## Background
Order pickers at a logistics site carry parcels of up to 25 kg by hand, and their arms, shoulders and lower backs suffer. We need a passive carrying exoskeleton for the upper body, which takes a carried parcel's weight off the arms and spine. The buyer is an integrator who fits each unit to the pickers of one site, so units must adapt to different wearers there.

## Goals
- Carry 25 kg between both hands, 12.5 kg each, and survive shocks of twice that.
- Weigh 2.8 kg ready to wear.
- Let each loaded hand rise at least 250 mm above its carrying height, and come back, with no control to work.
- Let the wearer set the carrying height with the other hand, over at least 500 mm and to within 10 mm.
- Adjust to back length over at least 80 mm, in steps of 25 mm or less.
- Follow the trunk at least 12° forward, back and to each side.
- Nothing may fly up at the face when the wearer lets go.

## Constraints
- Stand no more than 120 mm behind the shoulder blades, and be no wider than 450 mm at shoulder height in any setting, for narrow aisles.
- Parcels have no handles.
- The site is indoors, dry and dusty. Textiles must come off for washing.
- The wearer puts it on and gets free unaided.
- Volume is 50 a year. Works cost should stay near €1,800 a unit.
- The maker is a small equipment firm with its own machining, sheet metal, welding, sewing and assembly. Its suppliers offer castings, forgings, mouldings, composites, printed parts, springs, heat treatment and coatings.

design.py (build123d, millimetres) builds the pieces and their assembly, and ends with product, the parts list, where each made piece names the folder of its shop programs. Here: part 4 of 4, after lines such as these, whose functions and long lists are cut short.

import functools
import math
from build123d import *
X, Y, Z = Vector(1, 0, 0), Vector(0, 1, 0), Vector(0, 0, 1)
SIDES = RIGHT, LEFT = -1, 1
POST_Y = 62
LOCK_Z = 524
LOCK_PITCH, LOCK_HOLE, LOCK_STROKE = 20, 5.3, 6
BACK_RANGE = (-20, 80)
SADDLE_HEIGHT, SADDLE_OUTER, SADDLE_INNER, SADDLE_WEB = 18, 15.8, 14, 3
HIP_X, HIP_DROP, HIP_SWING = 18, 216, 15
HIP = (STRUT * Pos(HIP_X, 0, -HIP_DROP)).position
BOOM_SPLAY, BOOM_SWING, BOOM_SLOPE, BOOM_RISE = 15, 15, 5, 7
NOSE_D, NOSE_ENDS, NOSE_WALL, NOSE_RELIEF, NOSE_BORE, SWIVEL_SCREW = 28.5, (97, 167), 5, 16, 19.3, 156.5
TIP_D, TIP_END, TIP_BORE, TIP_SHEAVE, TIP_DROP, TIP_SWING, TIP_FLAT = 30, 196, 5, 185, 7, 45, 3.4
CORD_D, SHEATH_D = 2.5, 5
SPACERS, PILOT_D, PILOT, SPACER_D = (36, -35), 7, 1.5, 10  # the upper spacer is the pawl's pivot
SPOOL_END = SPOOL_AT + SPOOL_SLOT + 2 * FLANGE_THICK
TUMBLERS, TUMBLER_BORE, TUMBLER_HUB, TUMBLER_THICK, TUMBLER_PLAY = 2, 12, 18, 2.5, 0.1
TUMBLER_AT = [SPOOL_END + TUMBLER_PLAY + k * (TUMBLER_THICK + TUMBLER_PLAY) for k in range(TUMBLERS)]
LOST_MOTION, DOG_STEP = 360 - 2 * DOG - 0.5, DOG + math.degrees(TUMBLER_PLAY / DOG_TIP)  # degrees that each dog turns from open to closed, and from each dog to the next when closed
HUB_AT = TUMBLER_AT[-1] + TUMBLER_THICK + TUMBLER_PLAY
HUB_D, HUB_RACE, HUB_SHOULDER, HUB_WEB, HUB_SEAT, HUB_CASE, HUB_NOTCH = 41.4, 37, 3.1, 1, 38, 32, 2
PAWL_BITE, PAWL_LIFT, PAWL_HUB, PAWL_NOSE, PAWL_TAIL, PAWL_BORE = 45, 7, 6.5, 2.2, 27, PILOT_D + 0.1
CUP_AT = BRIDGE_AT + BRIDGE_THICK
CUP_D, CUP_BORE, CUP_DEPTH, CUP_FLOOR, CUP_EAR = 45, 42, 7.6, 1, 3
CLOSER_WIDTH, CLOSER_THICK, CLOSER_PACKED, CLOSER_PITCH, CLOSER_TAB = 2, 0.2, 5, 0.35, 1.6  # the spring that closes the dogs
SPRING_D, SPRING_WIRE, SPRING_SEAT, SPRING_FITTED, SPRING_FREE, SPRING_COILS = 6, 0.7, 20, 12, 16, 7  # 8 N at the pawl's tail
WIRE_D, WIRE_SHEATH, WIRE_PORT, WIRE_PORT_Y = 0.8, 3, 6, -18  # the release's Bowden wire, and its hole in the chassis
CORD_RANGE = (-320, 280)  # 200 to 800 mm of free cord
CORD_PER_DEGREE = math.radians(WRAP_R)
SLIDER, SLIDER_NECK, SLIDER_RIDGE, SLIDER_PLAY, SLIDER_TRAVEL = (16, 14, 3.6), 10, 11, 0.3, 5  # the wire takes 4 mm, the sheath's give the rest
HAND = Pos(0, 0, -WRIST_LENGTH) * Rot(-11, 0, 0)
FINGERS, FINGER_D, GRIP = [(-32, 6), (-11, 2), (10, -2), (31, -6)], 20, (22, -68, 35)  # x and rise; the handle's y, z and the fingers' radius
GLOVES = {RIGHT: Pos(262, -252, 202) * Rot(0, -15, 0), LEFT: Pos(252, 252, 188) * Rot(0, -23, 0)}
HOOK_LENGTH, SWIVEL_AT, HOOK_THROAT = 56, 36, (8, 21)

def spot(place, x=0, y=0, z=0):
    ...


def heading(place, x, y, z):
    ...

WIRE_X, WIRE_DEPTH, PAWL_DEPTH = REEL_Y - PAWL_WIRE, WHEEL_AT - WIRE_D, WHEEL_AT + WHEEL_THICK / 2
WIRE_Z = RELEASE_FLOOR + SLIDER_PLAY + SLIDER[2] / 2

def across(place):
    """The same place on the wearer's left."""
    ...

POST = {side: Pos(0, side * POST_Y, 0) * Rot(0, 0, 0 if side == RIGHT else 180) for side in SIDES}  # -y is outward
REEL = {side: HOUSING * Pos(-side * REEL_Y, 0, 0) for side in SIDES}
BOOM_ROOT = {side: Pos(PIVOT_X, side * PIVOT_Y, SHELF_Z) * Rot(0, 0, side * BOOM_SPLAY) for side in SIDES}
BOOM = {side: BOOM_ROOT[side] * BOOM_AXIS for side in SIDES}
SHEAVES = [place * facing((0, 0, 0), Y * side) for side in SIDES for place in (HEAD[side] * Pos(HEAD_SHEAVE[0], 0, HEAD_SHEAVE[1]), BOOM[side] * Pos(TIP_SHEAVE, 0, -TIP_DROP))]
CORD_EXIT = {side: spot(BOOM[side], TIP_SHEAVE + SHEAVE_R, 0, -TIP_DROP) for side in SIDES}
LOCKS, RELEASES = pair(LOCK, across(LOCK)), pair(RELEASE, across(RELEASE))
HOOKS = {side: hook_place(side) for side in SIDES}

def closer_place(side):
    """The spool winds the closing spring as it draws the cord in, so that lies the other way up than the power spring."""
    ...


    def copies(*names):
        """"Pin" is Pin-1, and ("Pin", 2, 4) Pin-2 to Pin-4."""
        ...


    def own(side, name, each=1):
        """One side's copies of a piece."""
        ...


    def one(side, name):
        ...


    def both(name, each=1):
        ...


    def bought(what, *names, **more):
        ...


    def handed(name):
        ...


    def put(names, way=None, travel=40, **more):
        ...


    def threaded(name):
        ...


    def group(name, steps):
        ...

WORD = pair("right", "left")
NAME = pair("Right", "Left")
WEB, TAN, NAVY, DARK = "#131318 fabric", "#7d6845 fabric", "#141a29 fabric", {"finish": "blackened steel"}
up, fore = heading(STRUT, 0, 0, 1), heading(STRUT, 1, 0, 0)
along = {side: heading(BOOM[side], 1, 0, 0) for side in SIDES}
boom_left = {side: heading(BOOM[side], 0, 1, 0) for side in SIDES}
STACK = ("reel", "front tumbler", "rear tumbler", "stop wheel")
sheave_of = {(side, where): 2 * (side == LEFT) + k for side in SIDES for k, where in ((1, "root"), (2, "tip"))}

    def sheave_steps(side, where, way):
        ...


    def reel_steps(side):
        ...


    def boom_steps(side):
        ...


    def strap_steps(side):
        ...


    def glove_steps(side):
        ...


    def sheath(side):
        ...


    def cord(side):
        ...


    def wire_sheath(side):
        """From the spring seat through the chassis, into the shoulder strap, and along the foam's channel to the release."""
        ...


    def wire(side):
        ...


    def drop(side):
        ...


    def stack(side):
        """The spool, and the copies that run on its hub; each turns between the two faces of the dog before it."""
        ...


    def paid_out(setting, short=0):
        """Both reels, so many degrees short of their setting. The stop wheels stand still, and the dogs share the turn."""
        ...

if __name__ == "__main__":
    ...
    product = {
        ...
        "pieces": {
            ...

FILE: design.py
            **bought("ladder lock 20 mm", "Ladder lock", material="acetal (POM)", finish="black plastic"),
            **bought("webbing slider 50 mm", "Belt slider", material="acetal (POM)", finish="#2a2c30 plastic"),
            **bought("zip with pull cord", "Zip", material="PA6", finish="#8a8470 plastic"),
            **bought("swivel snap hook 56 mm, 2 kN", "Hook eye", "Snap hook", material="stainless steel 316", finish="stainless steel"),
            **bought("swivel snap hook 56 mm, 2 kN", "Hook gate", material="stainless spring steel 301", finish="stainless steel", flexible=True),
            **bought("welded D-ring 25 mm", "Glove ring", material="steel", **DARK),
            **bought("half-finger work glove, right", "Right glove", material="leather", finish=NAVY, grams=35),
            **bought("half-finger work glove, left", "Left glove", material="leather", finish=NAVY, grams=35),
        },
        "bodies": {
            "belt": ["Belt-1"],
            "lower frame": copies("Hip race", "Race clip", "Foot", "Strut", "Strut sleeve", "Strut bush", ("Strut bolt", 1, 4), ("Strut nut", 1, 4), ("Strut screw", 1, 2), "Apron", "Apron tail", "Apron washer", "Apron screw",
                                  "Waist bar", ("Stay screw", 1, 4), ("Bracket screw", 1, 8))
            + [c for name in ("Stay", "Crush tube", "Waist bracket", "Sleeve screw", "Sleeve", "Slide bush", "Guide bush", "Lock saddle", "Plunger body", "Stop screw") for c in both(name)],
            "upper frame": copies(*handed("root block"), *handed("head"), "Top bar", "Chassis", "Cover", "Spring seat", "Hanger", "Back panel", "Back plate", "Back foam", "Back lining",
                                  *handed("shoulder strap"), *handed("shoulder pad"), *handed("shoulder lining"), *handed("shoulder binding"), *handed("rail"), *handed("side webbing"),
                                  ("Loop tab", 1, 3), "Chest strap", "Chest buckle plug", "Chest buckle socket",
                                  ("Sheave pin", 1), ("Sheave pin", 3), ("Sheave clip", 1), ("Sheave clip", 3))
            + [c for name in ("Upright", "Skid", "Bolt sleeve", "Pawl spring", "Bridge", "Spiral spring", "Spring cup", "Seat screw", "Pivot bolt", "Clamp washer", "Clamp screw", "Hanger screw",
                              "Grommet", "Ladder lock", "Rail keeper", "Release housing", "Release pin") for c in both(name)]
            + [c for name in ("Root bolt", "Root nut", "Chassis bolt", "Chassis nut", "Cover screw", "Bearing outer ring", "Spacer", "Bridge screw", "Cup screw") for c in both(name, 2)]
            + both("Back screw", 4) + both("Back nut", 4),
            **{f"{WORD[side]} {body}": parts for side in SIDES for body, parts in {
                "knob": own(side, "Plunger knob"),
                "reel": [one(side, "Reel shaft"), one(side, "Spool"), *own(side, "Bearing inner ring", 2)],
                **{body: [copy] for body, copy in zip(STACK[1:-1], stack(side)[1:])},
                "stop wheel": [one(side, name) for name in ("Wheel hub", "Tolerance ring", "Stop wheel", "Closing spring")],
                "pawl": own(side, "Pawl"),
                "release": own(side, "Release slider"),
                "root sheave": [f"Sheave-{sheave_of[side, 'root']}"],
                "boom": [one(side, name) for name in ("Knuckle", "Boom", "Sheath bush", "Sheath funnel", "Nose", "Swivel screw", "Rear bearing outer ring", "Front bearing outer ring")] + own(side, "Boom screw", 2),
                "tip": [one(side, "Tip"), one(side, "Rear bearing inner ring"), one(side, "Front bearing inner ring"), f"Sheave pin-{sheave_of[side, 'tip']}", f"Sheave clip-{sheave_of[side, 'tip']}"],
                "tip sheave": [f"Sheave-{sheave_of[side, 'tip']}"],
                "cord end": [one(side, "Cord stop"), one(side, "Hook eye")],
                "hand": [one(side, name) for name in ("Snap hook", "Hook gate", "Glove ring", "Cuff", "Cuff tab")] + copies(f"{NAME[side]} glove", f"{NAME[side]} load strap") + ["Glove tail-1"] * (side == LEFT),
            }.items()},
        },
        "joins": [
            *[[f"{a}-1", f"{b}-1", "sew"] for a, b in (
                ("Belt stiffener", "Belt"), ("Lumbar cover", "Lumbar panel"), ("Zip", "Lumbar cover"), ("Right belt webbing", "Belt"), ("Left belt webbing", "Belt"), ("Red tab", "Right belt webbing"),
                ("Apron tail", "Apron"), ("Back lining", "Back panel"), ("Chest strap", "Right rail"))],
            ["Hip race-1", "Foot-1", "press"], *[[buffer, "Clevis-1", "glue"] for buffer in both("Buffer")],
            *[[clinch, "Lumbar plate-1", "press"] for clinch in both("Belt nut", 2) + both("Clevis nut", 2)], *[[clinch, "Back plate-1", "press"] for clinch in both("Back nut", 4)],
            ["Belt buckle socket-1", "Left belt webbing-1", "sew"], ["Chest buckle socket-1", "Loop tab-3", "sew"],  # each hangs by its bar in a loop that is sewn shut
            ["Belt slider-1", "Right belt webbing-1", "sew"],
            ["Chest buckle plug-1", "Chest strap-1", "tie"],
            ["Loop tab-3", "Left rail-1", "sew"], ["Glove tail-1", "Cuff-2", "sew"],
            *[join for side in SIDES for strap, glove in [(f"{NAME[side]} shoulder strap-1", f"{NAME[side]} glove-1")] for join in (
                [one(side, "Hip pad"), "Belt stiffener-1", "glue"],
                [one(side, "Hip lining"), one(side, "Hip pad"), "glue"], *[[one(side, "Hip binding"), cloth, "sew"] for cloth in (one(side, "Hip lining"), "Belt-1")],
                [f"{NAME[side]} shoulder lining-1", f"{NAME[side]} shoulder pad-1", "glue"],
                *[[f"{NAME[side]} shoulder binding-1", cloth, "sew"] for cloth in (f"{NAME[side]} shoulder lining-1", strap)],
                [one(side, "Release housing"), f"{NAME[side]} rail-1", "sew"], [one(side, "Release pin"), one(side, "Release housing"), "glue"],
                *[[one(side, "Tolerance ring"), one(side, name), "press"] for name in ("Wheel hub", "Stop wheel")],
                [one(side, "Waist bracket"), one(side, "Sleeve"), "glue"], [one(side, "Lock saddle"), one(side, "Sleeve"), "glue"],
                *[[one(side, name), one(side, "Sleeve"), "snap"] for name in ("Slide bush", "Guide bush")], [one(side, "Spool"), one(side, "Reel shaft"), "press"],
                [strap, "Back panel-1", "sew"], [f"{NAME[side]} shoulder pad-1", strap, "glue"], [one(side, "Loop tab"), strap, "sew"],
                [f"{NAME[side]} rail-1", strap, "sew"], [one(side, "Rail keeper"), f"{NAME[side]} rail-1", "sew"],
                [f"{NAME[side]} side webbing-1", "Back panel-1", "sew"],
                [one(side, "Ladder lock"), one(side, "Loop tab"), "sew"],  # it hangs by its bar in the sewn loop
                [own(side, "Bearing outer ring", 2)[0], "Chassis-1", "press"], [own(side, "Bearing outer ring", 2)[1], one(side, "Bridge"), "press"],
                *[[one(side, f"{end} bearing outer ring"), one(side, "Nose"), "press"] for end in ("Rear", "Front")],
                [one(side, "Nose"), one(side, "Boom"), "glue"], [one(side, "Sheath bush"), one(side, "Boom"), "glue"],
                [one(side, "Cuff"), glove, "sew"], [f"{NAME[side]} load strap-1", glove, "sew"],
                [one(side, "Cuff tab"), one(side, "Cuff"), "sew"],  # sewn at one end; the other closes the cuff by hook and loop
                [one(side, "Glove ring"), f"{NAME[side]} load strap-1", "tie"],
                [one(side, "Snap hook"), one(side, "Glove ring"), "linked"])],
        ],
        "joints": [
            # The load tips the frame on to the wearer's back, and it follows the trunk. With the shoulder straps off it leans on a buffer, or through a ring on a cheek
            {"name": "hip", "type": "ball", "on": "belt", "moves": "lower frame", "at": HIP, "axis": Z,
             "range": {"tilt": [-HIP_SWING, HIP_SWING], "lean": [-HIP_SWING, HIP_SWING], "turn": [-10, 10]}, "holds_by": "load"},
            {"name": "back length", "type": "slide", "on": "lower frame", "moves": "upper frame", "at": (0, -POST_Y, LOCK_Z), "axis": Z, "range": BACK_RANGE,
             "after": {f"{WORD[side]} index": LOCK_STROKE for side in SIDES}, "holds_by": ["Plunger knob-1", "Upright-1"]},
            *[{**joint, "name": f"{word} {joint['name']}"} for side in SIDES for word in [WORD[side]] for joint in (
                {"name": "index", "type": "slide", "on": "lower frame", "moves": f"{word} knob", "at": spot(POST[side], 0, -SADDLE_OUTER, LOCK_Z), "axis": Y * side, "range": [0, LOCK_STROKE]},
                {"name": "release", "type": "slide", "on": "upper frame", "moves": f"{word} release", "at": spot(RELEASES[side], z=WIRE_Z), "axis": heading(RELEASES[side], 1, 0, 0), "range": [0, SLIDER_TRAVEL]},
                {"name": "pawl", "type": "hinge", "on": "upper frame", "moves": f"{word} pawl", "at": spot(REEL[side], 0, SPACERS[0], PAWL_DEPTH), "axis": X * side, "range": [0, PAWL_LIFT]},
                # With the pawl in, the reel runs both ways on the lost motion of the next three joints; the pawl is lifted only to set another length
                {"name": "reel", "type": "hinge", "on": "upper frame", "moves": f"{word} reel", "at": spot(REEL[side], z=SPOOL_END), "axis": X * side,
                 "range": [round(mm / CORD_PER_DEGREE) for mm in CORD_RANGE], "after": {f"{word} release": SLIDER_TRAVEL}, "holds_by": "hand"},
                *[{"name": name, "type": "hinge", "on": f"{word} {before}", "moves": f"{word} {name}", "at": spot(REEL[side], z=depth + TUMBLER_THICK / 2), "axis": X * side,
                   "range": [0, LOST_MOTION], "after": {f"{word} release": SLIDER_TRAVEL}, "holds_by": [one(side, "Pawl"), one(side, "Stop wheel")] if name == "stop wheel" else "load"}
                  for before, name, depth in zip(STACK, STACK[1:], [*TUMBLER_AT, HUB_AT])],
                {"name": "root sheave", "type": "hinge", "on": "upper frame", "moves": f"{word} root sheave", "at": SHEAVES[sheave_of[side, "root"] - 1].position, "axis": Y},
                # Set with the pivot bolt and the clamp screw slack; both then clamp the tongue
                {"name": "boom", "type": "hinge", "on": "upper frame", "moves": f"{word} boom", "at": BOOM_ROOT[side].position, "axis": Z * side, "range": [-BOOM_SWING, BOOM_SWING],
                 "holds_by": [one(side, "Clamp washer"), one(side, "Knuckle")]},
                {"name": "tip", "type": "hinge", "on": f"{word} boom", "moves": f"{word} tip", "at": spot(BOOM[side], SWIVEL_SCREW), "axis": along[side] * side, "range": [-TIP_SWING, TIP_SWING], "holds_by": "load"},
                {"name": "tip sheave", "type": "hinge", "on": f"{word} tip", "moves": f"{word} tip sheave", "at": SHEAVES[sheave_of[side, "tip"] - 1].position, "axis": boom_left[side]},
                {"name": "cord", "type": "cord", "on": f"{word} tip", "moves": f"{word} cord end", "at": CORD_EXIT[side], "axis": -heading(HOOKS[side], 0, 0, 1), "range": CORD_RANGE},
                {"name": "swivel", "type": "hinge", "on": f"{word} cord end", "moves": f"{word} hand", "at": spot(HOOKS[side], z=SWIVEL_AT), "axis": heading(HOOKS[side], 0, 0, 1), "holds_by": "hand"})],
        ],
        "stops": [
            *[{"joint": "hip.tilt", "at": way * HIP_SWING, "between": ["Foot-1", buffer]} for way, buffer in zip(SIDES, both("Buffer"))],
            *[{"joint": "hip.lean", "at": way * HIP_SWING, "between": ["Foot-1", "Clevis-1"]} for way in SIDES],
            *[{"joint": f"{WORD[side]} pawl", "at": PAWL_LIFT, "between": [one(side, "Pawl"), "Spring seat-1"]} for side in SIDES],
            *[{"joint": f"{WORD[side]} release", "at": end, "between": [one(side, "Release slider"), one(side, name)]} for side in SIDES for end, name in ((0, "Release housing"), (SLIDER_TRAVEL, "Release pin"))],
            *[{"joint": f"{WORD[side]} {name}", "at": end, "between": [copy, dog]} for side in SIDES for name, dog, copy in zip(STACK[1:], stack(side), stack(side)[1:]) for end in (0, LOST_MOTION)],
            *[{"joint": "back length", "at": end, "between": ["Upright-1", "Stop screw-1"]} for end in BACK_RANGE],
            *[{"joint": f"{WORD[side]} {joint}", "at": end, "between": [one(side, a), one(side, b)]} for side in SIDES for joint, ends, a, b in (
                ("boom", (-BOOM_SWING, BOOM_SWING), "Knuckle", "Clamp screw"), ("tip", (-TIP_SWING, TIP_SWING), "Tip", "Swivel screw")) for end in ends],
        ],
        # The cord's ratio is the mean of its three layers
        "couples": [couple for side, word in WORD.items() for couple in (
            {"follows": f"{word} cord", "drive": f"{word} reel", "ratio": CORD_PER_DEGREE, "drum": one(side, "Spool")},
            {"follows": f"{word} pawl", "drive": f"{word} release", "ratio": PAWL_LIFT / SLIDER_TRAVEL, "cable": True})],
        "springs": [spring for side in SIDES for spring in (
            {"copy": one(side, "Pawl spring"), "from": ["upper frame", spot(REEL[side], side * PAWL_TAIL, SPRING_SEAT, PAWL_DEPTH)],
             "to": [f"{WORD[side]} pawl", spot(REEL[side], side * PAWL_TAIL, SPRING_SEAT + SPRING_FITTED, PAWL_DEPTH)]},
            {"copy": one(side, "Closing spring"), "from": [f"{WORD[side]} stop wheel", spot(closer_place(side), HUB_CASE / 2 + CLOSER_TAB / 2, 0, CLOSER_WIDTH / 2)],
             "to": [f"{WORD[side]} reel", spot(closer_place(side), z=CLOSER_WIDTH / 2)]},
            {"copy": one(side, "Spiral spring"), "from": ["upper frame", spot(REEL[side], -side * CUP_D / 2, 0, CUP_AT + 4)], "to": [f"{WORD[side]} reel", spot(REEL[side], z=CUP_AT + 4)]})],
        # There are no electrics. Each side has a braided polyethylene cord (5 kN) and its PTFE-lined sheath from head to nose, which the cord's pull keeps in both seats.
        # The cord is knotted in the spool, and runs out 1.2 turns past 800 mm: the knot ends the travel, with the spring three turns short of solid.
        # A Bowden wire in a PTFE-lined sheath runs from each pawl to the slider on the same side's shoulder strap
        "cables": [cable for side in SIDES for cable in (
            {"d": CORD_D, "finish": "#f08a1c plastic", "through": cord(side)},
            {"d": CORD_D, "finish": "#f08a1c plastic", "through": drop(side)},
            {"d": SHEATH_D, "finish": "#3a3a3a plastic", "through": sheath(side)},
            {"d": WIRE_D, "finish": "stainless steel", "through": wire(side)},
            {"d": WIRE_SHEATH, "finish": "#17171b plastic", "through": wire_sheath(side)})],
        # Screws in tapped metal go in with medium thread locker. Bolts through bare tube are pins: their lock nuts take 2.5 N m.
        # Sleeves, brackets and saddles are masked from the powder where they are bonded, with epoxy; the uprights hold the sleeves parallel while it cures.
        # Damping grease of 10 Pa s fills each spool's recess, so a hook that is let go rises at 1.5 m/s at most. Tumblers and hubs run in light oil.
        # Each spring cup is wound 5.5 turns, with 200 mm of cord out, before its screws go in: the cord is drawn in with 2.6 to 7 N.
        # Belt, lumbar pad and harness are sewn before any metal goes in, and come off again by screws at the back.
        "order": [
            put("Belt-1"), put("Belt stiffener-1", Z, 100), put(both("Hip pad"), Z, 100), put(both("Hip lining"), Z, 100), *[put(tape, in_place="wound") for tape in both("Hip binding")],
            put(copies("Belt buckle plug", "Belt buckle socket"), X), put("Belt slider-1", X), threaded("Right belt webbing-1"), threaded("Left belt webbing-1"), put("Red tab-1", -Y),
            group("lumbar plate", [put("Lumbar plate-1"), put(both("Belt nut", 2) + both("Clevis nut", 2), X)]),
            group("lumbar pad", [put("Lumbar panel-1"), put("Lumbar foam-1", X), put("Lumbar cover-1", X, 50), put("Zip-1", -Y), put("@lumbar plate", -Z, 190)]),
            put("@lumbar pad", Z, 220), put(both("Belt washer", 2), -X), put(both("Belt screw", 2), -X),
            group("clevis", [put("Clevis-1"), put(both("Buffer"), -X)]), put("@clevis", -X), put(both("Clevis screw", 2), -X),
            group("foot", [put("Foot-1"), put(copies("Hip race", "Hip ball"), Y), put("Race clip-1", Y),
                           *[put(one(side, name), Y * side) for name in ("Ball spacer", "Centring ring") for side in SIDES]]),
            group("strut", [
                put("Strut sleeve-1"), put("Strut bush-1", -up, 80), put("Strut-1", -up, 80), put(copies(("Strut bolt", 1, 2)), -Y), put(copies(("Strut nut", 1, 2)), Y),
                put("@foot", fore, 50), put(copies(("Strut bolt", 3, 4)), -Y), put(copies(("Strut nut", 3, 4)), Y)]),
            *[group(f"{WORD[side]} sleeve", [put(one(side, "Sleeve")), put(one(side, "Slide bush"), -Z, 80), put(one(side, "Guide bush"), Z, 80),
                                             put(one(side, "Waist bracket"), -X), put(one(side, "Sleeve screw"), -X), put(one(side, "Lock saddle"), -X),
                                             put([one(side, "Plunger body"), one(side, "Plunger knob")], Y * side)]) for side in SIDES],
            group("lower frame", [
                put("Waist bar-1"), put("@strut", -fore), *[step for k in (2, 1) for step in (put(f"Crush tube-{k}", up), put(f"Strut screw-{k}", -fore))],
                put(both("Stay"), fore), put(both("Stay screw", 2), fore), *[put(f"@{WORD[side]} sleeve", -X) for side in SIDES], put(both("Bracket screw", 4), -X)]),
            put("@lower frame", -X, 50), put("Hip bolt-1", -Y, 50), put("Hip nut-1", Y),
            group("apron", [put("Apron-1"), put("Apron tail-1", -fore)]), put("@apron", -fore), put("Apron washer-1", -fore), put("Apron screw-1", -fore),
            *[group(f"{WORD[side]} post", [put(one(side, "Upright")), put(f"{NAME[side]} root block-1", X), put(own(side, "Root bolt", 2), Y * side), put(own(side, "Root nut", 2), -Y * side)]) for side in SIDES],
            *[group(f"{WORD[side]} head", [put(f"{NAME[side]} head-1"), *sheave_steps(side, "root", -X)]) for side in SIDES],
            group("top", [put("Top bar-1"), *[put(f"@{WORD[side]} head", Y * side) for side in SIDES]]),
            group("back plate", [put("Back plate-1"), put(both("Back nut", 4), X)]),
            group("harness", [
                put("Back panel-1"), *[step for side in SIDES for step in strap_steps(side)],
                put("Chest buckle plug-1", X), threaded("Chest strap-1"), put("Chest buckle socket-1", X), threaded("Loop tab-3"),
                put("Back foam-1", X, 20), put("Back lining-1", X, 20), put("@back plate", -Z, 160),
                put("Hanger-1", -X), put(both("Back screw", 2), -X), put(both("Skid"), -X), put(copies(("Back screw", 5, 8)), -X)]),
            group("upper frame", [
                put("@top"), *[put(f"@{WORD[side]} post", -Z) for side in SIDES], put(both("Bolt sleeve"), X), put("Chassis-1", -X), put(both("Chassis bolt", 2), -X), put(both("Chassis nut", 2), X),
                put(both("Grommet"), X, 10), put("Spring seat-1", -X), put(both("Seat screw"), -X), *[step for side in SIDES for step in reel_steps(side)],
                *[step for side in SIDES for step in boom_steps(side)], put("Cover-1", -X, 50), put(both("Cover screw", 2), -X, 50),
                put("@harness", X, 120), put(both("Hanger screw"), X)]),
            # With both pins parked, the uprights enter the bushes, and then the skids the guides
            put("@upper frame", Z, 180, aside={one(side, "Plunger knob"): Y * side * LOCK_STROKE for side in SIDES}),
            *[put(one(side, "Stop screw"), -Y * side, 15) for side in SIDES],
            *[step for side in SIDES for step in glove_steps(side)],
        ],
        "show": [
            {"move": {"right index": LOCK_STROKE, "left index": LOCK_STROKE, "right release": SLIDER_TRAVEL, "left release": SLIDER_TRAVEL}, "seconds": 0.3},
            {"move": {"back length": 2 * LOCK_PITCH, "right boom": 8, "left boom": 8, **paid_out(-180)}, "seconds": 1},
            {"move": {"right index": 0, "left index": 0, "right release": 0, "left release": 0}, "seconds": 0.3},
            {"move": {**paid_out(-180, short=480), "right swivel": 30, "left swivel": -30}, "seconds": 1.6},
            {"move": {"hip.tilt": 10, **paid_out(-180), "right swivel": 0, "left swivel": 0}, "seconds": 1.6},
            {"move": {"hip.tilt": 0, "hip.lean": 7, "right tip": 10, "left tip": -10}, "seconds": 0.8},
            {"move": {"hip.lean": 0, "right tip": 0, "left tip": 0}, "seconds": 0.6},
        ],
        "stands": False,  # it is worn
        "tools": [{"on": f"{NAME[side]} glove-1", "at": spot(GLOVES[side] * (HAND if side == RIGHT else across(HAND)), 0, -side * GRIP[0], GRIP[1]), "payload_kg": 12.5} for side in SIDES],
        "carries": [{"on": both("Tip"), "newtons": 250}],  # a 25 kg parcel; the cords lead it from the gloves to the tips
        "spec": {"grams": 2800,
                 "loads": [{"on": "Back plate-1", "newtons": 200, "way": -X},  # the wearer's back, with 25 kg on cords that slant forward
                           {"on": "Back plate-1", "newtons": 200, "way": X},  # the shoulder straps, as the wearer stoops past the hip joint's stop
                           {"on": "Back plate-1", "newtons": 100, "way": Y}]},  # 12.5 kg in one hand
    }
